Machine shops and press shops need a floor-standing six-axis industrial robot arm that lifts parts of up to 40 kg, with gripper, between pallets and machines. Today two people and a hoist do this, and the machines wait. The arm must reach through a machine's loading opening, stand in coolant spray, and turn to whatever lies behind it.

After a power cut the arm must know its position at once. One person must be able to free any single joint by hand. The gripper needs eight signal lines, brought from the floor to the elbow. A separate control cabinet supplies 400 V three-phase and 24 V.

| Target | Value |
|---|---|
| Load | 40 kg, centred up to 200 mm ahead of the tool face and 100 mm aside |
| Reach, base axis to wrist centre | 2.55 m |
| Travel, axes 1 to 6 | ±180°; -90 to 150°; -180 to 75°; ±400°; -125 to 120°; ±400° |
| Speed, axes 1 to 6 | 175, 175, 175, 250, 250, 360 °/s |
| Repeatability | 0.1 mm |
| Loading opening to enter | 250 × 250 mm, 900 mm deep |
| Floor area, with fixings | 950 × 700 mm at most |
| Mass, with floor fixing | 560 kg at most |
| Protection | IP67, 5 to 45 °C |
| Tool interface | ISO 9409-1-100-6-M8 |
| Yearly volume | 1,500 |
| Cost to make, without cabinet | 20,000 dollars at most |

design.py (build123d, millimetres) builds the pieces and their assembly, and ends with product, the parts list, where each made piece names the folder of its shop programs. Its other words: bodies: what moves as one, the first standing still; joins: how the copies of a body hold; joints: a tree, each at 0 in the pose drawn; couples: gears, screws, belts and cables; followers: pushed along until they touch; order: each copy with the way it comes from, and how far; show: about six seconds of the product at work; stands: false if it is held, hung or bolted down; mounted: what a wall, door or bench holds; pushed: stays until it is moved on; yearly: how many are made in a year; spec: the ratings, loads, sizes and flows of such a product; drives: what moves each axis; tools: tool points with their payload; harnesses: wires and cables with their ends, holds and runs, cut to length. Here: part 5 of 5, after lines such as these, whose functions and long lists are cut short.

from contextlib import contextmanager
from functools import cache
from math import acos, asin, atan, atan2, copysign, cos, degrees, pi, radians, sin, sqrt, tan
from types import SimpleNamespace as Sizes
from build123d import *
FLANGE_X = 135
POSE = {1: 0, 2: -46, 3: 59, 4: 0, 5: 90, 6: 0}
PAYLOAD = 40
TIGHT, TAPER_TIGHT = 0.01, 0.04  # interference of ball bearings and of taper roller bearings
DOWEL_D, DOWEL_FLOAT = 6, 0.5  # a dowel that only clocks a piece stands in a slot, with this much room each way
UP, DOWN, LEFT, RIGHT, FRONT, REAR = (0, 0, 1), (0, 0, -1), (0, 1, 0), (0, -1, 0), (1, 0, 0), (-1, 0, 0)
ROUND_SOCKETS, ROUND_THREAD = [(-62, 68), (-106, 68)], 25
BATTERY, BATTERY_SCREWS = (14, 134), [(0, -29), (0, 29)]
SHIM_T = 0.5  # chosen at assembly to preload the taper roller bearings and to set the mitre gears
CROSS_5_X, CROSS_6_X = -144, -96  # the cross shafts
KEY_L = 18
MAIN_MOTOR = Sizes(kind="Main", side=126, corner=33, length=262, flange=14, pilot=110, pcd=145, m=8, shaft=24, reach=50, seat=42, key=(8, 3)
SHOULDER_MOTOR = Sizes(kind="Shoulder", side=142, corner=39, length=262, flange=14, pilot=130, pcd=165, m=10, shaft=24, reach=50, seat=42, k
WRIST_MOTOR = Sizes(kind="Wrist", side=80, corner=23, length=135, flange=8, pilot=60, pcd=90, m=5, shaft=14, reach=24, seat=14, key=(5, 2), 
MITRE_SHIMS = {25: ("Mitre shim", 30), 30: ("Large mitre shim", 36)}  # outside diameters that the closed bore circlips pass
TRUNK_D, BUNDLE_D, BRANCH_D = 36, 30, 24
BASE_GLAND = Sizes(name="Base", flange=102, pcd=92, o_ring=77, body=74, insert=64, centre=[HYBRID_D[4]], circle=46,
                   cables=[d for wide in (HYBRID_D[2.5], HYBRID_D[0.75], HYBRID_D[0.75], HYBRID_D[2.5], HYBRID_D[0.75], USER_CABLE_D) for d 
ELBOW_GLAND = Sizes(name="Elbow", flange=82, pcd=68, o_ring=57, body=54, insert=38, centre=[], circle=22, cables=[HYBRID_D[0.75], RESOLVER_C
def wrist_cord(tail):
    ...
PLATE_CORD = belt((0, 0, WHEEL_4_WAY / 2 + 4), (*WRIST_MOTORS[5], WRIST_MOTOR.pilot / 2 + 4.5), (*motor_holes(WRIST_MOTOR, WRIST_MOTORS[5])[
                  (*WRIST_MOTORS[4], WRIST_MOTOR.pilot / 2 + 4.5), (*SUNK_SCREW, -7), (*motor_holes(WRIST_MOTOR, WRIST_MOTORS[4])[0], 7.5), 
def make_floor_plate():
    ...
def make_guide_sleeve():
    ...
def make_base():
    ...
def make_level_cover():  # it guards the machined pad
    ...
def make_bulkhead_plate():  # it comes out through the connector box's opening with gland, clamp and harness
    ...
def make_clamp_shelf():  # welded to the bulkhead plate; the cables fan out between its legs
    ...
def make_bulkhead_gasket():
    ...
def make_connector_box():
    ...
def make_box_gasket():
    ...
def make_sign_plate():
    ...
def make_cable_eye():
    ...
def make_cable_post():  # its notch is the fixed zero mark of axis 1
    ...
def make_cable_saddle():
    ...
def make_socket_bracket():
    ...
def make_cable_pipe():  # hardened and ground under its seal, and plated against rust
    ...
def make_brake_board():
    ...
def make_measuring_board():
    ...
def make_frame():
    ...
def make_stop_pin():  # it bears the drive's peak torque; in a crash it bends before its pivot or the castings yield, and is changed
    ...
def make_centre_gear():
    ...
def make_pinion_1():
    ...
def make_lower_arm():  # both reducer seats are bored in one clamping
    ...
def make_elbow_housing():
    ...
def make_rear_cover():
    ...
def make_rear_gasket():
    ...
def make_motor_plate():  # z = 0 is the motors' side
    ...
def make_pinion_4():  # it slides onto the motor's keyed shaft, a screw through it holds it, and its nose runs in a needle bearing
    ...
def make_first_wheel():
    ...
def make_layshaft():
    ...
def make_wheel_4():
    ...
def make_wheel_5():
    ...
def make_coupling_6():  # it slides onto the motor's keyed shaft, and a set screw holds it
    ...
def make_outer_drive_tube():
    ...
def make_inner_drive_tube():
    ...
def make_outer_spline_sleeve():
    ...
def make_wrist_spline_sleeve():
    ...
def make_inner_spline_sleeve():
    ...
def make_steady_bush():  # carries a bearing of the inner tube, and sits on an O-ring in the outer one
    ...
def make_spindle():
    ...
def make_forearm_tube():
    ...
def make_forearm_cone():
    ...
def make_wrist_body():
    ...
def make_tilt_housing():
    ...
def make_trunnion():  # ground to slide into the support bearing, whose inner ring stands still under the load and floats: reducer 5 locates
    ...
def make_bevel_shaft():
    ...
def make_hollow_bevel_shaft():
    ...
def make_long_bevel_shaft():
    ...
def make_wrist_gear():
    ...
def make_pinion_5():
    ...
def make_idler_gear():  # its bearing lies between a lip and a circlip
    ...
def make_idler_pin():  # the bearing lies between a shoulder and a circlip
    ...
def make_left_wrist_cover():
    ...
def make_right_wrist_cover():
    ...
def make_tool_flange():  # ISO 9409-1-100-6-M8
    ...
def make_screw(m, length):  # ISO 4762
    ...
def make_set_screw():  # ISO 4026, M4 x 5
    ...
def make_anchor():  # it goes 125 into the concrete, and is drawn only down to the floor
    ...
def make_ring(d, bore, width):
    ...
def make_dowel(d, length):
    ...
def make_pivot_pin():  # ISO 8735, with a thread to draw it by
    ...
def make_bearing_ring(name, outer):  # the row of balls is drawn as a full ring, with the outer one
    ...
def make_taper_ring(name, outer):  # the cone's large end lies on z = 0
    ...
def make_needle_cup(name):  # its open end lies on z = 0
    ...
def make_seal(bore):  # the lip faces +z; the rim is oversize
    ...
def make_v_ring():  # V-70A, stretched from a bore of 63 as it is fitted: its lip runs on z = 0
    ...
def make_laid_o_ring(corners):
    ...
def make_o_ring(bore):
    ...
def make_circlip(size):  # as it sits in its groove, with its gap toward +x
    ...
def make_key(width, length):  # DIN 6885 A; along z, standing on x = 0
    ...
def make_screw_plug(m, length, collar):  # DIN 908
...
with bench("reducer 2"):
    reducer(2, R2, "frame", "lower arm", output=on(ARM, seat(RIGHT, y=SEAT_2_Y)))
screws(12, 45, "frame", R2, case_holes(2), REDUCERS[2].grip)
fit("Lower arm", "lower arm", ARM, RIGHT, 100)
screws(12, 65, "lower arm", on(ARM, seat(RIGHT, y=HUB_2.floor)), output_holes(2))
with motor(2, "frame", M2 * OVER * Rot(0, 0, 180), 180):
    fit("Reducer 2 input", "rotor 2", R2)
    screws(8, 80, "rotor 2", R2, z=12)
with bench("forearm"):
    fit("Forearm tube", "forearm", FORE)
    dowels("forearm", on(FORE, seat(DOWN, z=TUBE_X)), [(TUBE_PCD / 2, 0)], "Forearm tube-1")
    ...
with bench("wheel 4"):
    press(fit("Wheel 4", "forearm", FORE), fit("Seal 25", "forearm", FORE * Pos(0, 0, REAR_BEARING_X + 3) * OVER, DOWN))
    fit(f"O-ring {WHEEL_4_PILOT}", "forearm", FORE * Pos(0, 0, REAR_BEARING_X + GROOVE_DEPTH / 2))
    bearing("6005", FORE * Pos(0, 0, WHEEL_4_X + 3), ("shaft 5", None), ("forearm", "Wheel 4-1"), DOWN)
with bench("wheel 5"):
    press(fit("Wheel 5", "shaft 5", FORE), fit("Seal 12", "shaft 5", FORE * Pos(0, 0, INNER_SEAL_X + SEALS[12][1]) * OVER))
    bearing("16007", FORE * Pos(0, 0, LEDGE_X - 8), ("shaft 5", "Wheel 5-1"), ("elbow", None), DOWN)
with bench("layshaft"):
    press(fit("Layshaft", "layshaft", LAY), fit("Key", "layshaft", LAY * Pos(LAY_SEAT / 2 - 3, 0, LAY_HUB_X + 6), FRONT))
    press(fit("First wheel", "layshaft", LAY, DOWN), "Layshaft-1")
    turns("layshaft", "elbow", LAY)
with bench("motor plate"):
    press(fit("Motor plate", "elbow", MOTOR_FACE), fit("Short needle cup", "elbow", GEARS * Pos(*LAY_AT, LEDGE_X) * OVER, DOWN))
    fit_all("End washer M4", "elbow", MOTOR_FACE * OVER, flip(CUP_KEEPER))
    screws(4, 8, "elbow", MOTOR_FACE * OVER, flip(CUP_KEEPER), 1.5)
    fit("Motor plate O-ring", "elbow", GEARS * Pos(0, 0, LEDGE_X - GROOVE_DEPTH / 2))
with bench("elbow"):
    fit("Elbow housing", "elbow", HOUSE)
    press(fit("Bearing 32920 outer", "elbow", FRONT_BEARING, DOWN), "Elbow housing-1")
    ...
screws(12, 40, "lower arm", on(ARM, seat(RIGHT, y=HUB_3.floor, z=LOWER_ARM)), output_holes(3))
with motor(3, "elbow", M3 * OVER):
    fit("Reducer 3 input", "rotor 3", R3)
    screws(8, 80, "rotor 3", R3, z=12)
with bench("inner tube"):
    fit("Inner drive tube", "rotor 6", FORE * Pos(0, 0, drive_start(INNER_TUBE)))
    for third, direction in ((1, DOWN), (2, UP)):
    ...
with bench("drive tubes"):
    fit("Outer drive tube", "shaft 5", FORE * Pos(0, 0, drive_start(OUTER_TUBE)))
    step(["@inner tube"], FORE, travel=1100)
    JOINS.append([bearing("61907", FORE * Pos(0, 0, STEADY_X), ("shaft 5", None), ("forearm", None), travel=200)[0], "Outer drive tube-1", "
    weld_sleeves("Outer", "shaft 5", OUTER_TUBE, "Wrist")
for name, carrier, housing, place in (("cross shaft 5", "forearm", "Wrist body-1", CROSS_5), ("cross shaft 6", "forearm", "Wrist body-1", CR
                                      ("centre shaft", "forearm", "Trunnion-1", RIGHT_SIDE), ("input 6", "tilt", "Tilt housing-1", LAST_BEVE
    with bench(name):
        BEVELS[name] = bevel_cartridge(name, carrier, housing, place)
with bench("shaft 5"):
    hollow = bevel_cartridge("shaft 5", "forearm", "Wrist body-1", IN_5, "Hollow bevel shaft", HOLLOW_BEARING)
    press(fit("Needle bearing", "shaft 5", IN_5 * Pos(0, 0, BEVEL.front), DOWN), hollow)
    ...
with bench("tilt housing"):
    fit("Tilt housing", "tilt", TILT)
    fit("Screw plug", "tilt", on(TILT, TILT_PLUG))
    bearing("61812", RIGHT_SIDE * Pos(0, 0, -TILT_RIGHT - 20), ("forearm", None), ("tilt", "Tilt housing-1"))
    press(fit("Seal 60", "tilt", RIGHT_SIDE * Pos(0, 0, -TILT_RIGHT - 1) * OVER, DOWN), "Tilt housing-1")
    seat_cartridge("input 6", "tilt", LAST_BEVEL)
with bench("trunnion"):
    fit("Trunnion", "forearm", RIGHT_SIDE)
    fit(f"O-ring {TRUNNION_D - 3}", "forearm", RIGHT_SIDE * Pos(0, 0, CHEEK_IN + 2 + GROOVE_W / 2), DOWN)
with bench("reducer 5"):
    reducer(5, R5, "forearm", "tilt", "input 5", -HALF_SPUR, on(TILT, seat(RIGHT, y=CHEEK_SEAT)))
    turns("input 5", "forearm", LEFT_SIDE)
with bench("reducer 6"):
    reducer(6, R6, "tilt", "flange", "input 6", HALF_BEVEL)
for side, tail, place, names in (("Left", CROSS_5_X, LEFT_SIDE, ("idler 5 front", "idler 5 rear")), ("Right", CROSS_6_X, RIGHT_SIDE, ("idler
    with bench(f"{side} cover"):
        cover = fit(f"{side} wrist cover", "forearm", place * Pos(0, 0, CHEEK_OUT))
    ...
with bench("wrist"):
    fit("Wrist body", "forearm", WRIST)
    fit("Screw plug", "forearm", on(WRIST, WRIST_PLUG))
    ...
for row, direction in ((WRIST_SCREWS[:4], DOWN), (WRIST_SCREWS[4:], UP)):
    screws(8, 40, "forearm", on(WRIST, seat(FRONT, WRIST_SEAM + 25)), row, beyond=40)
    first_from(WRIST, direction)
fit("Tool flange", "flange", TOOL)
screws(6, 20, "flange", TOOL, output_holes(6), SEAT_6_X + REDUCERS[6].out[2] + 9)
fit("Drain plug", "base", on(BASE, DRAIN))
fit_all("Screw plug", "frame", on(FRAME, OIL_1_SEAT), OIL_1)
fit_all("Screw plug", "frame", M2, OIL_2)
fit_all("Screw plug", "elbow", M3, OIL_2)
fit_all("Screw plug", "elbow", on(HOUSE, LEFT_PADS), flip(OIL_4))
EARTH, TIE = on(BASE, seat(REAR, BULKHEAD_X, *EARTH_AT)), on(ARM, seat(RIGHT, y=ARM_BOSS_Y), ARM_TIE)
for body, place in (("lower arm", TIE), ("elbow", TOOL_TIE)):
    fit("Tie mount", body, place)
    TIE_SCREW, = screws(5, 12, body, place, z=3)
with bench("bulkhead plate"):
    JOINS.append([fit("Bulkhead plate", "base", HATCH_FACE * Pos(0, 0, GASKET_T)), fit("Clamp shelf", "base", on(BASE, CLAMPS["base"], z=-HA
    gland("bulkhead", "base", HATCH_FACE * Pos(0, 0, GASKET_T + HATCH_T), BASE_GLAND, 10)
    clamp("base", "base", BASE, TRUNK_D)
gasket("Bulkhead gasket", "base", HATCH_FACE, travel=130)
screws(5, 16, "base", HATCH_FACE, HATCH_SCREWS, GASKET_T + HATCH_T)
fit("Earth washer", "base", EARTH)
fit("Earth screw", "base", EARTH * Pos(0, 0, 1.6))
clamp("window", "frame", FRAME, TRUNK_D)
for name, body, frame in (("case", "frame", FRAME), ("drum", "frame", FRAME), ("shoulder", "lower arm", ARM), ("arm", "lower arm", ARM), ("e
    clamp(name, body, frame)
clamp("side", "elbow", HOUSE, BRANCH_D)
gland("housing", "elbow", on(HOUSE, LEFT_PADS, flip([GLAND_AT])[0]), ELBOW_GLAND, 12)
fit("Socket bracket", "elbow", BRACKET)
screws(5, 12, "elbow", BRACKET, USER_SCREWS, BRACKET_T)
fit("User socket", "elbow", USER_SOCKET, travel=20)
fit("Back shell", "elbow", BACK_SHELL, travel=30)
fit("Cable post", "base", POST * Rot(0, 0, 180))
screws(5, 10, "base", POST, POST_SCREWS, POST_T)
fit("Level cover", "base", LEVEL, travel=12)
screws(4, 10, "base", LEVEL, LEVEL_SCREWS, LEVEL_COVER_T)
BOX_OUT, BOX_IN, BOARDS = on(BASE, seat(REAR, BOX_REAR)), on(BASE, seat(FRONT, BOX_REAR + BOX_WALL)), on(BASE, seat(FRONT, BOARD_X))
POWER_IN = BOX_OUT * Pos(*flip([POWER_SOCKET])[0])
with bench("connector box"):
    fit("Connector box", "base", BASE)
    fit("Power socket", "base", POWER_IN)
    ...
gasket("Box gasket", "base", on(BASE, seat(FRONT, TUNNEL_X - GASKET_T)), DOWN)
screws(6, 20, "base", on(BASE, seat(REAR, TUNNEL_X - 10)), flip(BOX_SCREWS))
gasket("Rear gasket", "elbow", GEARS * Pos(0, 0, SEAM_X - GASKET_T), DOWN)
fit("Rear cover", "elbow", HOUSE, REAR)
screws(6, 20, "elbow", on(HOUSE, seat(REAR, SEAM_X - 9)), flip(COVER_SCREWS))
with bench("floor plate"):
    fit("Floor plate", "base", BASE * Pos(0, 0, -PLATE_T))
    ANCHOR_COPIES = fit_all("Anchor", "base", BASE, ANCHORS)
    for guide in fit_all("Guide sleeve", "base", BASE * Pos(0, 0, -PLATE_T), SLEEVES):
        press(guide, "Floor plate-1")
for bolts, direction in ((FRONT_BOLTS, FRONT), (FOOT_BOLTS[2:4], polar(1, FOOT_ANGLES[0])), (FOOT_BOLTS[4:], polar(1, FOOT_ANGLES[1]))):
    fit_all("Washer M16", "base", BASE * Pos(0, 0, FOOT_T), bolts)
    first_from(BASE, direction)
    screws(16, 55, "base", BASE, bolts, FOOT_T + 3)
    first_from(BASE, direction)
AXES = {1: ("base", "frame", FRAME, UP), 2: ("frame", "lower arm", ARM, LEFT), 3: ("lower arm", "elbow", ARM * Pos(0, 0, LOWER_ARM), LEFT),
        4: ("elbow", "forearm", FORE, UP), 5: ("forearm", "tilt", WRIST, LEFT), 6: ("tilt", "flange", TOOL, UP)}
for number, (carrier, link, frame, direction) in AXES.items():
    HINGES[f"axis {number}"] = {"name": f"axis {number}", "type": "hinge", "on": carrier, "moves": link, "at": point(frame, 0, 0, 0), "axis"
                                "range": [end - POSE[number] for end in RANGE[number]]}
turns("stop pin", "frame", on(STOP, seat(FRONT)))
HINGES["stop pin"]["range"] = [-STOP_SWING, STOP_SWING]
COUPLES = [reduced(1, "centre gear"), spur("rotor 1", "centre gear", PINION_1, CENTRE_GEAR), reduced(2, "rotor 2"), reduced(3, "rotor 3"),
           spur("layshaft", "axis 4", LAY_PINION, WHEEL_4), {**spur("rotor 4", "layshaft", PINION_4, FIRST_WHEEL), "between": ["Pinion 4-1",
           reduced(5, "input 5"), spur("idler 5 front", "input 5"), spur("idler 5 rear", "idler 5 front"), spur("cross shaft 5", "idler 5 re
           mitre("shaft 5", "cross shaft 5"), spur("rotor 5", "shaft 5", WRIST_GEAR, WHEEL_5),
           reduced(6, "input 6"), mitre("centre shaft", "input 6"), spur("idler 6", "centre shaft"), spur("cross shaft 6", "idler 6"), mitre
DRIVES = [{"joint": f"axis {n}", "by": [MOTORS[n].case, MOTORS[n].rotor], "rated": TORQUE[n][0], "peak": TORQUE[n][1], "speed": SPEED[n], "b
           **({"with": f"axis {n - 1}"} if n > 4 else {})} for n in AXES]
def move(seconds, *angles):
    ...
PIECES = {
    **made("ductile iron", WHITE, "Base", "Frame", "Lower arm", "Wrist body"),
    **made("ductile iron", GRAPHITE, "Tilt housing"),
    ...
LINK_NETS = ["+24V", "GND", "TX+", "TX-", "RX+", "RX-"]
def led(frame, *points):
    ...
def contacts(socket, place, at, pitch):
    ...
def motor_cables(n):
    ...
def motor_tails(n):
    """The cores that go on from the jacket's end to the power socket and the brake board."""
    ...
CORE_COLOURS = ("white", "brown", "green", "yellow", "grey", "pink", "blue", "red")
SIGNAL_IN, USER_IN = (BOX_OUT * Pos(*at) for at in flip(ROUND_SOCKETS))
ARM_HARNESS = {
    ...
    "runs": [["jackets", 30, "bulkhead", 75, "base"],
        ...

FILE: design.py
             {"via": ["side", 315, *led(HOUSE, (-85, 205, -50), (-125, 255, -100), (-138, 235, -160)), "housing"], "cover": "ties"},
             ["housing", 150, *led(HOUSE, (-160, 90, -168)), "motor4"], ["housing", 160, *led(HOUSE, (-185, 90, -165)), "resolver4"],
             ["housing", 240, *led(HOUSE, (-160, 60, -200), (-175, 0, -185)), "motor5"], ["housing", 240, *led(HOUSE, (-180, 60, -195), (-203, 0, -180)), "resolver5"],
             ["housing", 365, *led(HOUSE, (-150, 30, -210), (-165, -40, -180), (-175, -38, -105)), "motor6"],
             ["housing", 380, *led(HOUSE, (-170, 30, -215), (-198, -42, -180), (-203, -38, -105)), "resolver6"]],
    "wires": [wire for n in AXES for wire in motor_tails(n)],
    "cables": [*(cable for n in AXES for cable in motor_cables(n)),
               {"kind": "8x0.5 screened torsion robot cable, green", "from": "user", "to": "tool", "cores": [[f"USER{k}", str(k), str(k), colour, 1] for k, colour in enumerate(CORE_COLOURS, 1)]}]}
BOX_HARNESSES = [
    {"name": "Brake supply", "after": "Battery-1", "ends": {"in": contacts("Power socket-1", POWER_IN, (-20, -10), 4), "board": {"board": "Brake board-1", "ref": "J1"}},
     "runs": [["in", 145, *led(BASE, (-335, 40, 140), (-322, 10, 136), (-335, -18, 132)), "board"]],
     "wires": [[net, f"in.{k}", f"board.{k}", f"0.75 mm2 {colour}", 3.5] for k, (net, colour) in enumerate((("+24V", "red"), ("GND", "blue"), ("RELEASE", "orange")), 1)]},
    {"name": "Earth", "after": "Earth screw-1",
     "ends": {"in": contacts("Power socket-1", POWER_IN, (30, -10), 4), "base": {"on": "Earth screw-1", "by": "ring M5", "at": point(EARTH, 0, 0, 0.6), "out": way(BASE), "row": way(EARTH)}},
     "runs": [["in", 390, *led(BASE, (-335, 95, 148), (-292, 30, 154), (-272, -45, 152), (-232, -48, 142), (-222, 30, 146)), "base"]],
     "wires": [["PE", "in.1", "base.1", "4 mm2 green-yellow flex"]]},
    {"name": "Serial link", "after": "Battery-1", "ends": {"in": contacts("Signal socket-1", SIGNAL_IN, (0, 0), 2.4), "board": {"board": "Measuring board-1", "ref": "J1"}},
     "runs": [{"via": ["in", 100, *led(BASE, (-350, -60, 69), (-336, -43, 73)), "board"], "cover": "twisted"}],
     "wires": [[net, f"in.{k + 1}", f"board.{k + 1}", f"AWG24 {CORE_COLOURS[k]}", 0.3] for k, net in enumerate(LINK_NETS)]},
    {"name": "Battery lead", "after": "Battery-1",
     "ends": {"pack": {"on": "Battery-1", "by": "lead", "at": point(BOARDS, BATTERY[0] + 9, BATTERY[1] - 18, 28), "out": way(BOARDS, FRONT), "row": way(BOARDS, LEFT), "pitch": 2}, "board": {"board": "Measuring board-1", "ref": "J2"}},
     "runs": [["pack", 60, *led(BASE, (-348, 40, 106)), "board"]],
     "wires": [["BATTERY", "pack.1", "board.1", "AWG24 red", 0.05], ["GND", "pack.2", "board.2", "AWG24 black", 0.05]]}]


if __name__ == "__main__":
    base = make_base()
    frame = make_frame()
    lower_arm = make_lower_arm()
    wrist_body = make_wrist_body()
    tilt_housing = make_tilt_housing()
    spindle = make_spindle()
    elbow_housing = make_elbow_housing()
    rear_cover = make_rear_cover()
    forearm_tube = make_forearm_tube()
    forearm_cone = make_forearm_cone()
    left_wrist_cover = make_left_wrist_cover()
    right_wrist_cover = make_right_wrist_cover()
    connector_box = make_connector_box()
    motor_plate = make_motor_plate()
    floor_plate = make_floor_plate()
    cable_pipe = make_cable_pipe()
    outer_drive_tube = make_outer_drive_tube()
    inner_drive_tube = make_inner_drive_tube()
    outer_spline_sleeve = make_outer_spline_sleeve()
    wrist_spline_sleeve = make_wrist_spline_sleeve()
    inner_spline_sleeve = make_inner_spline_sleeve()
    sign_plate = make_sign_plate()
    level_cover = make_level_cover()
    cable_eye = make_cable_eye()
    cable_post = make_cable_post()
    socket_bracket = make_socket_bracket()
    bulkhead_plate = make_bulkhead_plate()
    clamp_shelf = make_clamp_shelf()
    cable_saddle = make_cable_saddle()
    guide_sleeve = make_guide_sleeve()
    trunnion = make_trunnion()
    idler_pin = make_idler_pin()
    tool_flange = make_tool_flange()
    stop_pin = make_stop_pin()
    centre_gear = make_centre_gear()
    pinion_1 = make_pinion_1()
    pinion_4 = make_pinion_4()
    pinion_5 = make_pinion_5()
    first_wheel = make_first_wheel()
    layshaft = make_layshaft()
    wheel_4 = make_wheel_4()
    wheel_5 = make_wheel_5()
    coupling_6 = make_coupling_6()
    bevel_shaft = make_bevel_shaft()
    hollow_bevel_shaft = make_hollow_bevel_shaft()
    long_bevel_shaft = make_long_bevel_shaft()
    wrist_gear = make_wrist_gear()
    idler_gear = make_idler_gear()
    steady_bush = make_steady_bush()
    box_gasket = make_box_gasket()
    rear_gasket = make_rear_gasket()
    bulkhead_gasket = make_bulkhead_gasket()
    brake_board = make_brake_board()
    measuring_board = make_measuring_board()
    reducer_1_case = make_reducer_case(1)
    reducer_1_output = make_reducer_output(1)
    reducer_1_input = make_reducer_input(1)
    reducer_2_case = make_reducer_case(2)
    reducer_2_output = make_reducer_output(2)
    reducer_2_input = make_reducer_input(2)
    reducer_3_case = make_reducer_case(3)
    reducer_3_output = make_reducer_output(3)
    reducer_3_input = make_reducer_input(3)
    reducer_5_case = make_reducer_case(5)
    reducer_5_output = make_reducer_output(5)
    reducer_5_input = make_reducer_input(5)
    reducer_6_case = make_reducer_case(6)
    reducer_6_output = make_reducer_output(6)
    reducer_6_input = make_reducer_input(6)
    main_motor_case = make_motor_case(MAIN_MOTOR)
    main_motor_rotor = make_motor_rotor(MAIN_MOTOR)
    main_motor_brake = make_motor_insert(MAIN_MOTOR, 0.7, 0.84)
    main_motor_resolver = make_motor_insert(MAIN_MOTOR, 0.87, 0.96)
    shoulder_motor_case = make_motor_case(SHOULDER_MOTOR)
    shoulder_motor_rotor = make_motor_rotor(SHOULDER_MOTOR)
    shoulder_motor_brake = make_motor_insert(SHOULDER_MOTOR, 0.7, 0.84)
    shoulder_motor_resolver = make_motor_insert(SHOULDER_MOTOR, 0.87, 0.96)
    wrist_motor_case = make_motor_case(WRIST_MOTOR)
    wrist_motor_rotor = make_motor_rotor(WRIST_MOTOR)
    wrist_motor_brake = make_motor_insert(WRIST_MOTOR, 0.7, 0.84)
    wrist_motor_resolver = make_motor_insert(WRIST_MOTOR, 0.87, 0.96)
    bearing_6001_inner = make_bearing_ring("6001", outer=False)
    bearing_6001_outer = make_bearing_ring("6001", outer=True)
    bearing_6005_inner = make_bearing_ring("6005", outer=False)
    bearing_6005_outer = make_bearing_ring("6005", outer=True)
    bearing_6006_inner = make_bearing_ring("6006", outer=False)
    bearing_6006_outer = make_bearing_ring("6006", outer=True)
    bearing_16007_inner = make_bearing_ring("16007", outer=False)
    bearing_16007_outer = make_bearing_ring("16007", outer=True)
    bearing_61812_inner = make_bearing_ring("61812", outer=False)
    bearing_61812_outer = make_bearing_ring("61812", outer=True)
    bearing_61802_inner = make_bearing_ring("61802", outer=False)
    bearing_61802_outer = make_bearing_ring("61802", outer=True)
    bearing_61907_inner = make_bearing_ring("61907", outer=False)
    bearing_61907_outer = make_bearing_ring("61907", outer=True)
    bearing_32916_inner = make_taper_ring("32916", outer=False)
    bearing_32916_outer = make_taper_ring("32916", outer=True)
    bearing_32920_inner = make_taper_ring("32920", outer=False)
    bearing_32920_outer = make_taper_ring("32920", outer=True)
    screw_m6x25 = make_screw(6, 25)
    screw_m10x75 = make_screw(10, 75)
    screw_m12x45 = make_screw(12, 45)
    screw_m8x20 = make_screw(8, 20)
    screw_m8x25 = make_screw(8, 25)
    screw_m12x65 = make_screw(12, 65)
    screw_m8x80 = make_screw(8, 80)
    screw_m10x25 = make_screw(10, 25)
    screw_m8x35 = make_screw(8, 35)
    screw_m4x10 = make_screw(4, 10)
    screw_m4x8 = make_screw(4, 8)
    screw_m5x18 = make_screw(5, 18)
    screw_m6x35 = make_screw(6, 35)
    screw_m6x20 = make_screw(6, 20)
    screw_m10x40 = make_screw(10, 40)
    screw_m12x40 = make_screw(12, 40)
    screw_m5x12 = make_screw(5, 12)
    screw_m8x45 = make_screw(8, 45)
    screw_m4x12 = make_screw(4, 12)
    screw_m4x50 = make_screw(4, 50)
    screw_m5x16 = make_screw(5, 16)
    screw_m8x40 = make_screw(8, 40)
    screw_m6x10 = make_screw(6, 10)
    screw_m6x12 = make_screw(6, 12)
    screw_m5x10 = make_screw(5, 10)
    screw_m3x8 = make_screw(3, 8)
    screw_m16x55 = make_screw(16, 55)
    set_screw = make_set_screw()
    o_ring_267 = make_o_ring(267)
    o_ring_150 = make_o_ring(150)
    o_ring_114 = make_o_ring(114)
    o_ring_247 = make_o_ring(247)
    o_ring_134 = make_o_ring(134)
    o_ring_100 = make_o_ring(100)
    o_ring_132 = make_o_ring(132)
    o_ring_95 = make_o_ring(95)
    o_ring_54 = make_o_ring(54)
    o_ring_28 = make_o_ring(28)
    o_ring_110 = make_o_ring(110)
    o_ring_67 = make_o_ring(67)
    o_ring_187 = make_o_ring(187)
    o_ring_57 = make_o_ring(57)
    o_ring_107 = make_o_ring(107)
    o_ring_83 = make_o_ring(83)
    o_ring_77 = make_o_ring(77)
    motor_plate_o_ring = make_laid_o_ring(PLATE_CORD)
    left_wrist_o_ring = make_laid_o_ring(wrist_cord(CROSS_5_X))
    right_wrist_o_ring = make_laid_o_ring(wrist_cord(CROSS_6_X))
    v_ring = make_v_ring()
    seal_12 = make_seal(12)
    seal_25 = make_seal(25)
    seal_30 = make_seal(30)
    seal_60 = make_seal(60)
    seal_70 = make_seal(70)
    seal_140 = make_seal(140)
    circlip_12 = make_circlip(12)
    circlip_25 = make_circlip(25)
    circlip_28 = make_circlip(28)
    circlip_30 = make_circlip(30)
    circlip_47 = make_circlip(47)
    circlip_55 = make_circlip(55)
    washer_m16 = make_ring(30, 17, 3)
    washer_m8 = make_ring(16, 8.4, 1.6)
    dowel = make_dowel(DOWEL_D, 16)
    anchor = make_anchor()
    pivot_pin = make_pivot_pin()
    damper_2 = make_damper(2)
    damper_3 = make_damper(3)
    screw_plug = make_screw_plug(10, 8, 14)
    drain_plug = make_screw_plug(16, 12, 21)
    needle_bearing = make_ring(16 + 2 * TIGHT, 12.04, 10)
    needle_cup = make_needle_cup("BK1616")
    short_needle_cup = make_needle_cup("BK1612")
    thrust_washer = make_ring(19, 12.1, 0.9)
    layshaft_washer = make_ring(26, 16.1, 0.9)
    key = make_key(5, KEY_L)
    end_washer_m4 = make_ring(18, 4.3, 1.5)
    end_washer_m8 = make_ring(34, 8.4, 2.5)
    cable_block_36 = make_cable_block(TRUNK_D)
    cable_block_30 = make_cable_block(BUNDLE_D)
    cable_block_24 = make_cable_block(BRANCH_D)
    base_gland = make_cable_gland(BASE_GLAND)
    base_gland_insert = make_gland_insert(BASE_GLAND)
    elbow_gland = make_cable_gland(ELBOW_GLAND)
    elbow_gland_insert = make_gland_insert(ELBOW_GLAND)
    edge_bush = make_edge_bush()
    tie_mount = make_tie_mount()
    earth_screw = make_screw(5, 10)
    earth_washer = make_ring(10, 5.3, 0.6)
    shim = make_ring(100, 80.1, SHIM_T)
    mitre_shim = make_ring(MITRE_SHIMS[25][1], 25.1, SHIM_T)
    large_mitre_shim = make_ring(MITRE_SHIMS[30][1], 30.1, SHIM_T)
    power_socket = make_power_socket()
    signal_socket = make_round_socket()
    user_socket = make_round_socket()
    socket_nut = make_nut(30, ROUND_THREAD, 4)
    back_shell = make_back_shell()
    brake_button = make_button()
    button_nut = make_nut(14, 12, 2)
    battery = make_battery()
    assembly = Compound(children=[
        *[place * base for place in PLACES["Base"]],  # Base
        *[place * frame for place in PLACES["Frame"]],  # Frame
        *[place * lower_arm for place in PLACES["Lower arm"]],  # Lower arm
        *[place * wrist_body for place in PLACES["Wrist body"]],  # Wrist body
        *[place * tilt_housing for place in PLACES["Tilt housing"]],  # Tilt housing
        *[place * spindle for place in PLACES["Spindle"]],  # Spindle
        *[place * elbow_housing for place in PLACES["Elbow housing"]],  # Elbow housing
        *[place * rear_cover for place in PLACES["Rear cover"]],  # Rear cover
        *[place * forearm_tube for place in PLACES["Forearm tube"]],  # Forearm tube
        *[place * forearm_cone for place in PLACES["Forearm cone"]],  # Forearm cone
        *[place * left_wrist_cover for place in PLACES["Left wrist cover"]],  # Left wrist cover
        *[place * right_wrist_cover for place in PLACES["Right wrist cover"]],  # Right wrist cover
        *[place * connector_box for place in PLACES["Connector box"]],  # Connector box
        *[place * motor_plate for place in PLACES["Motor plate"]],  # Motor plate
        *[place * floor_plate for place in PLACES["Floor plate"]],  # Floor plate
        *[place * cable_pipe for place in PLACES["Cable pipe"]],  # Cable pipe
        *[place * outer_drive_tube for place in PLACES["Outer drive tube"]],  # Outer drive tube
        *[place * inner_drive_tube for place in PLACES["Inner drive tube"]],  # Inner drive tube
        *[place * outer_spline_sleeve for place in PLACES["Outer spline sleeve"]],  # Outer spline sleeve
        *[place * wrist_spline_sleeve for place in PLACES["Wrist spline sleeve"]],  # Wrist spline sleeve
        *[place * inner_spline_sleeve for place in PLACES["Inner spline sleeve"]],  # Inner spline sleeve
        *[place * sign_plate for place in PLACES["Sign plate"]],  # Sign plate
        *[place * level_cover for place in PLACES["Level cover"]],  # Level cover
        *[place * cable_eye for place in PLACES["Cable eye"]],  # Cable eye
        *[place * cable_post for place in PLACES["Cable post"]],  # Cable post
        *[place * socket_bracket for place in PLACES["Socket bracket"]],  # Socket bracket
        *[place * bulkhead_plate for place in PLACES["Bulkhead plate"]],  # Bulkhead plate
        *[place * clamp_shelf for place in PLACES["Clamp shelf"]],  # Clamp shelf
        *[place * cable_saddle for place in PLACES["Cable saddle"]],  # Cable saddle
        *[place * guide_sleeve for place in PLACES["Guide sleeve"]],  # Guide sleeve
        *[place * trunnion for place in PLACES["Trunnion"]],  # Trunnion
        *[place * idler_pin for place in PLACES["Idler pin"]],  # Idler pin
        *[place * tool_flange for place in PLACES["Tool flange"]],  # Tool flange
        *[place * stop_pin for place in PLACES["Stop pin"]],  # Stop pin
        *[place * centre_gear for place in PLACES["Centre gear"]],  # Centre gear
        *[place * pinion_1 for place in PLACES["Pinion 1"]],  # Pinion 1
        *[place * pinion_4 for place in PLACES["Pinion 4"]],  # Pinion 4
        *[place * pinion_5 for place in PLACES["Pinion 5"]],  # Pinion 5
        *[place * first_wheel for place in PLACES["First wheel"]],  # First wheel
        *[place * layshaft for place in PLACES["Layshaft"]],  # Layshaft
        *[place * wheel_4 for place in PLACES["Wheel 4"]],  # Wheel 4
        *[place * wheel_5 for place in PLACES["Wheel 5"]],  # Wheel 5
        *[place * coupling_6 for place in PLACES["Coupling 6"]],  # Coupling 6
        *[place * bevel_shaft for place in PLACES["Bevel shaft"]],  # Bevel shaft
        *[place * hollow_bevel_shaft for place in PLACES["Hollow bevel shaft"]],  # Hollow bevel shaft
        *[place * long_bevel_shaft for place in PLACES["Long bevel shaft"]],  # Long bevel shaft
        *[place * wrist_gear for place in PLACES["Wrist gear"]],  # Wrist gear
        *[place * idler_gear for place in PLACES["Idler gear"]],  # Idler gear
        *[place * steady_bush for place in PLACES["Steady bush"]],  # Steady bush
        *[place * box_gasket for place in PLACES["Box gasket"]],  # Box gasket
        *[place * rear_gasket for place in PLACES["Rear gasket"]],  # Rear gasket
        *[place * bulkhead_gasket for place in PLACES["Bulkhead gasket"]],  # Bulkhead gasket
        *[place * brake_board for place in PLACES["Brake board"]],  # Brake board
        *[place * measuring_board for place in PLACES["Measuring board"]],  # Measuring board
        *[place * reducer_1_case for place in PLACES["Reducer 1 case"]],  # Reducer 1 case
        *[place * reducer_1_output for place in PLACES["Reducer 1 output"]],  # Reducer 1 output
        *[place * reducer_1_input for place in PLACES["Reducer 1 input"]],  # Reducer 1 input
        *[place * reducer_2_case for place in PLACES["Reducer 2 case"]],  # Reducer 2 case
        *[place * reducer_2_output for place in PLACES["Reducer 2 output"]],  # Reducer 2 output
        *[place * reducer_2_input for place in PLACES["Reducer 2 input"]],  # Reducer 2 input
        *[place * reducer_3_case for place in PLACES["Reducer 3 case"]],  # Reducer 3 case
        *[place * reducer_3_output for place in PLACES["Reducer 3 output"]],  # Reducer 3 output
        *[place * reducer_3_input for place in PLACES["Reducer 3 input"]],  # Reducer 3 input
        *[place * reducer_5_case for place in PLACES["Reducer 5 case"]],  # Reducer 5 case
        *[place * reducer_5_output for place in PLACES["Reducer 5 output"]],  # Reducer 5 output

        *[place * reducer_5_input for place in PLACES["Reducer 5 input"]],  # Reducer 5 input
        *[place * reducer_6_case for place in PLACES["Reducer 6 case"]],  # Reducer 6 case
        *[place * reducer_6_output for place in PLACES["Reducer 6 output"]],  # Reducer 6 output
        *[place * reducer_6_input for place in PLACES["Reducer 6 input"]],  # Reducer 6 input
        *[place * main_motor_case for place in PLACES["Main motor case"]],  # Main motor case
        *[place * main_motor_rotor for place in PLACES["Main motor rotor"]],  # Main motor rotor
        *[place * main_motor_brake for place in PLACES["Main motor brake"]],  # Main motor brake
        *[place * main_motor_resolver for place in PLACES["Main motor resolver"]],  # Main motor resolver
        *[place * shoulder_motor_case for place in PLACES["Shoulder motor case"]],  # Shoulder motor case
        *[place * shoulder_motor_rotor for place in PLACES["Shoulder motor rotor"]],  # Shoulder motor rotor
        *[place * shoulder_motor_brake for place in PLACES["Shoulder motor brake"]],  # Shoulder motor brake
        *[place * shoulder_motor_resolver for place in PLACES["Shoulder motor resolver"]],  # Shoulder motor resolver
        *[place * wrist_motor_case for place in PLACES["Wrist motor case"]],  # Wrist motor case
        *[place * wrist_motor_rotor for place in PLACES["Wrist motor rotor"]],  # Wrist motor rotor
        *[place * wrist_motor_brake for place in PLACES["Wrist motor brake"]],  # Wrist motor brake
        *[place * wrist_motor_resolver for place in PLACES["Wrist motor resolver"]],  # Wrist motor resolver
        *[place * bearing_6001_inner for place in PLACES["Bearing 6001 inner"]],  # Bearing 6001 inner
        *[place * bearing_6001_outer for place in PLACES["Bearing 6001 outer"]],  # Bearing 6001 outer
        *[place * bearing_6005_inner for place in PLACES["Bearing 6005 inner"]],  # Bearing 6005 inner
        *[place * bearing_6005_outer for place in PLACES["Bearing 6005 outer"]],  # Bearing 6005 outer
        *[place * bearing_6006_inner for place in PLACES["Bearing 6006 inner"]],  # Bearing 6006 inner
        *[place * bearing_6006_outer for place in PLACES["Bearing 6006 outer"]],  # Bearing 6006 outer
        *[place * bearing_16007_inner for place in PLACES["Bearing 16007 inner"]],  # Bearing 16007 inner
        *[place * bearing_16007_outer for place in PLACES["Bearing 16007 outer"]],  # Bearing 16007 outer
        *[place * bearing_61812_inner for place in PLACES["Bearing 61812 inner"]],  # Bearing 61812 inner
        *[place * bearing_61812_outer for place in PLACES["Bearing 61812 outer"]],  # Bearing 61812 outer
        *[place * bearing_61802_inner for place in PLACES["Bearing 61802 inner"]],  # Bearing 61802 inner
        *[place * bearing_61802_outer for place in PLACES["Bearing 61802 outer"]],  # Bearing 61802 outer
        *[place * bearing_61907_inner for place in PLACES["Bearing 61907 inner"]],  # Bearing 61907 inner
        *[place * bearing_61907_outer for place in PLACES["Bearing 61907 outer"]],  # Bearing 61907 outer
        *[place * bearing_32916_inner for place in PLACES["Bearing 32916 inner"]],  # Bearing 32916 inner
        *[place * bearing_32916_outer for place in PLACES["Bearing 32916 outer"]],  # Bearing 32916 outer
        *[place * bearing_32920_inner for place in PLACES["Bearing 32920 inner"]],  # Bearing 32920 inner
        *[place * bearing_32920_outer for place in PLACES["Bearing 32920 outer"]],  # Bearing 32920 outer
        *[place * screw_m6x25 for place in PLACES["Screw M6x25"]],  # Screw M6x25
        *[place * screw_m10x75 for place in PLACES["Screw M10x75"]],  # Screw M10x75
        *[place * screw_m12x45 for place in PLACES["Screw M12x45"]],  # Screw M12x45
        *[place * screw_m8x20 for place in PLACES["Screw M8x20"]],  # Screw M8x20
        *[place * screw_m8x25 for place in PLACES["Screw M8x25"]],  # Screw M8x25
        *[place * screw_m12x65 for place in PLACES["Screw M12x65"]],  # Screw M12x65
        *[place * screw_m8x80 for place in PLACES["Screw M8x80"]],  # Screw M8x80
        *[place * screw_m10x25 for place in PLACES["Screw M10x25"]],  # Screw M10x25
        *[place * screw_m8x35 for place in PLACES["Screw M8x35"]],  # Screw M8x35
        *[place * screw_m4x10 for place in PLACES["Screw M4x10"]],  # Screw M4x10
        *[place * screw_m4x8 for place in PLACES["Screw M4x8"]],  # Screw M4x8
        *[place * screw_m5x18 for place in PLACES["Screw M5x18"]],  # Screw M5x18
        *[place * screw_m6x35 for place in PLACES["Screw M6x35"]],  # Screw M6x35
        *[place * screw_m6x20 for place in PLACES["Screw M6x20"]],  # Screw M6x20
        *[place * screw_m10x40 for place in PLACES["Screw M10x40"]],  # Screw M10x40
        *[place * screw_m12x40 for place in PLACES["Screw M12x40"]],  # Screw M12x40
        *[place * screw_m5x12 for place in PLACES["Screw M5x12"]],  # Screw M5x12
        *[place * screw_m8x45 for place in PLACES["Screw M8x45"]],  # Screw M8x45
        *[place * screw_m4x12 for place in PLACES["Screw M4x12"]],  # Screw M4x12
        *[place * screw_m4x50 for place in PLACES["Screw M4x50"]],  # Screw M4x50
        *[place * screw_m5x16 for place in PLACES["Screw M5x16"]],  # Screw M5x16
        *[place * screw_m8x40 for place in PLACES["Screw M8x40"]],  # Screw M8x40
        *[place * screw_m6x10 for place in PLACES["Screw M6x10"]],  # Screw M6x10
        *[place * screw_m6x12 for place in PLACES["Screw M6x12"]],  # Screw M6x12
        *[place * screw_m5x10 for place in PLACES["Screw M5x10"]],  # Screw M5x10
        *[place * screw_m3x8 for place in PLACES["Screw M3x8"]],  # Screw M3x8
        *[place * screw_m16x55 for place in PLACES["Screw M16x55"]],  # Screw M16x55
        *[place * set_screw for place in PLACES["Set screw"]],  # Set screw
        *[place * o_ring_267 for place in PLACES["O-ring 267"]],  # O-ring 267
        *[place * o_ring_150 for place in PLACES["O-ring 150"]],  # O-ring 150
        *[place * o_ring_114 for place in PLACES["O-ring 114"]],  # O-ring 114
        *[place * o_ring_247 for place in PLACES["O-ring 247"]],  # O-ring 247
        *[place * o_ring_134 for place in PLACES["O-ring 134"]],  # O-ring 134
        *[place * o_ring_100 for place in PLACES["O-ring 100"]],  # O-ring 100
        *[place * o_ring_132 for place in PLACES["O-ring 132"]],  # O-ring 132
        *[place * o_ring_95 for place in PLACES["O-ring 95"]],  # O-ring 95
        *[place * o_ring_54 for place in PLACES["O-ring 54"]],  # O-ring 54
        *[place * o_ring_28 for place in PLACES["O-ring 28"]],  # O-ring 28
        *[place * o_ring_110 for place in PLACES["O-ring 110"]],  # O-ring 110
        *[place * o_ring_67 for place in PLACES["O-ring 67"]],  # O-ring 67
        *[place * o_ring_187 for place in PLACES["O-ring 187"]],  # O-ring 187
        *[place * o_ring_57 for place in PLACES["O-ring 57"]],  # O-ring 57
        *[place * o_ring_107 for place in PLACES["O-ring 107"]],  # O-ring 107
        *[place * o_ring_83 for place in PLACES["O-ring 83"]],  # O-ring 83
        *[place * o_ring_77 for place in PLACES["O-ring 77"]],  # O-ring 77
        *[place * motor_plate_o_ring for place in PLACES["Motor plate O-ring"]],  # Motor plate O-ring
        *[place * left_wrist_o_ring for place in PLACES["Left wrist O-ring"]],  # Left wrist O-ring
        *[place * right_wrist_o_ring for place in PLACES["Right wrist O-ring"]],  # Right wrist O-ring
        *[place * v_ring for place in PLACES["V-ring"]],  # V-ring
        *[place * seal_12 for place in PLACES["Seal 12"]],  # Seal 12
        *[place * seal_25 for place in PLACES["Seal 25"]],  # Seal 25
        *[place * seal_30 for place in PLACES["Seal 30"]],  # Seal 30
        *[place * seal_60 for place in PLACES["Seal 60"]],  # Seal 60
        *[place * seal_70 for place in PLACES["Seal 70"]],  # Seal 70
        *[place * seal_140 for place in PLACES["Seal 140"]],  # Seal 140
        *[place * circlip_12 for place in PLACES["Circlip 12"]],  # Circlip 12
        *[place * circlip_25 for place in PLACES["Circlip 25"]],  # Circlip 25
        *[place * circlip_28 for place in PLACES["Circlip 28"]],  # Circlip 28
        *[place * circlip_30 for place in PLACES["Circlip 30"]],  # Circlip 30
        *[place * circlip_47 for place in PLACES["Circlip 47"]],  # Circlip 47
        *[place * circlip_55 for place in PLACES["Circlip 55"]],  # Circlip 55
        *[place * washer_m16 for place in PLACES["Washer M16"]],  # Washer M16
        *[place * washer_m8 for place in PLACES["Washer M8"]],  # Washer M8
        *[place * dowel for place in PLACES["Dowel"]],  # Dowel
        *[place * anchor for place in PLACES["Anchor"]],  # Anchor
        *[place * pivot_pin for place in PLACES["Pivot pin"]],  # Pivot pin
        *[place * damper_2 for place in PLACES["Damper 2"]],  # Damper 2
        *[place * damper_3 for place in PLACES["Damper 3"]],  # Damper 3
        *[place * screw_plug for place in PLACES["Screw plug"]],  # Screw plug
        *[place * drain_plug for place in PLACES["Drain plug"]],  # Drain plug
        *[place * needle_bearing for place in PLACES["Needle bearing"]],  # Needle bearing
        *[place * needle_cup for place in PLACES["Needle cup"]],  # Needle cup
        *[place * short_needle_cup for place in PLACES["Short needle cup"]],  # Short needle cup
        *[place * thrust_washer for place in PLACES["Thrust washer"]],  # Thrust washer
        *[place * layshaft_washer for place in PLACES["Layshaft washer"]],  # Layshaft washer
        *[place * key for place in PLACES["Key"]],  # Key
        *[place * end_washer_m4 for place in PLACES["End washer M4"]],  # End washer M4
        *[place * end_washer_m8 for place in PLACES["End washer M8"]],  # End washer M8
        *[place * cable_block_36 for place in PLACES["Cable block 36"]],  # Cable block 36
        *[place * cable_block_30 for place in PLACES["Cable block 30"]],  # Cable block 30
        *[place * cable_block_24 for place in PLACES["Cable block 24"]],  # Cable block 24
        *[place * base_gland for place in PLACES["Base gland"]],  # Base gland
        *[place * base_gland_insert for place in PLACES["Base gland insert"]],  # Base gland insert
        *[place * elbow_gland for place in PLACES["Elbow gland"]],  # Elbow gland
        *[place * elbow_gland_insert for place in PLACES["Elbow gland insert"]],  # Elbow gland insert
        *[place * edge_bush for place in PLACES["Edge bush"]],  # Edge bush
        *[place * tie_mount for place in PLACES["Tie mount"]],  # Tie mount
        *[place * earth_screw for place in PLACES["Earth screw"]],  # Earth screw
        *[place * earth_washer for place in PLACES["Earth washer"]],  # Earth washer
        *[place * shim for place in PLACES["Shim"]],  # Shim
        *[place * mitre_shim for place in PLACES["Mitre shim"]],  # Mitre shim
        *[place * large_mitre_shim for place in PLACES["Large mitre shim"]],  # Large mitre shim
        *[place * power_socket for place in PLACES["Power socket"]],  # Power socket
        *[place * signal_socket for place in PLACES["Signal socket"]],  # Signal socket
        *[place * user_socket for place in PLACES["User socket"]],  # User socket
        *[place * socket_nut for place in PLACES["Socket nut"]],  # Socket nut
        *[place * back_shell for place in PLACES["Back shell"]],  # Back shell
        *[place * brake_button for place in PLACES["Brake button"]],  # Brake button
        *[place * button_nut for place in PLACES["Button nut"]],  # Button nut
        *[place * battery for place in PLACES["Battery"]],  # Battery
    ])

product = {
    "name": "Six-axis industrial robot arm",
    "yearly": 1500,
    "pieces": PIECES,
    "bodies": BODIES,
    "joins": JOINS,
    "joints": [HINGES[name] for name in sorted(HINGES, key=lambda name: not name.startswith("axis"))],
    "couples": COUPLES,
    "followers": [{"joint": "stop pin", "between": ["Stop pin-1", "Base-1"], "pushed": True}],
    "drives": DRIVES,
    "tools": [{"on": "Tool flange-1", "at": point(TOOL, 0, 0, FLANGE_X), "payload_kg": PAYLOAD}],
    # Rails, all from the control cabinet, whose two-channel stop circuit cuts the drives and drops the brakes:
    #   400 V three-phase, one drive an axis: power socket -> red cables -> motors 1 and 3 (12.5 A, 35 A peak), 2 (19 A, 52 A) and 4 to 6 (2.5 A, 7 A)
    #   earth: power socket -> its own screw in the base, and a core to each motor
    #   24 V 3.5 A: power socket -> brake board (the cabinet's release line, or a button, which a 24 V 2 Ah battery in the cabinet feeds in a power cut) -> a pair in each red cable -> brakes 1 to 3 (0.75 A) and 4 to 6 (0.4 A)
    #   24 V 0.4 A: signal socket -> measuring board (12, 5 and 3.3 V) -> black cables -> six resolvers and thermistors
    #   with the cabinet off, 7.2 V 0.2 mA: battery -> measuring board's controller, and in pulses its carrier amplifier -> resolvers
    #   user signals, 50 V 1 A: user socket at the base -> green cable -> user socket on the elbow
    "harnesses": [ARM_HARNESS, *BOX_HARNESSES],
    "order": ORDER,
    "show": [move(1.5, 60, 20, 10, 0, 60, 90), move(0.7, 60, 42, 20, 0, 28, 90), move(0.9, 20, 0, -10, 0, 70, 0), move(1.5, -125, 25, -25, 180, -90, -180),
             move(0.6, -125, 40, -15, 180, -65, -180), move(1.6, *POSE.values())],
    "stands": False,
    "mounted": ["Floor plate-1", *ANCHOR_COPIES],
    "spec": {"grams": 505000, "ip": 67, "volts": 400, "mates": [["Tool flange-1", "PCD 100"]]},  # the robot's 435 kg, and 70 kg of floor plate
}
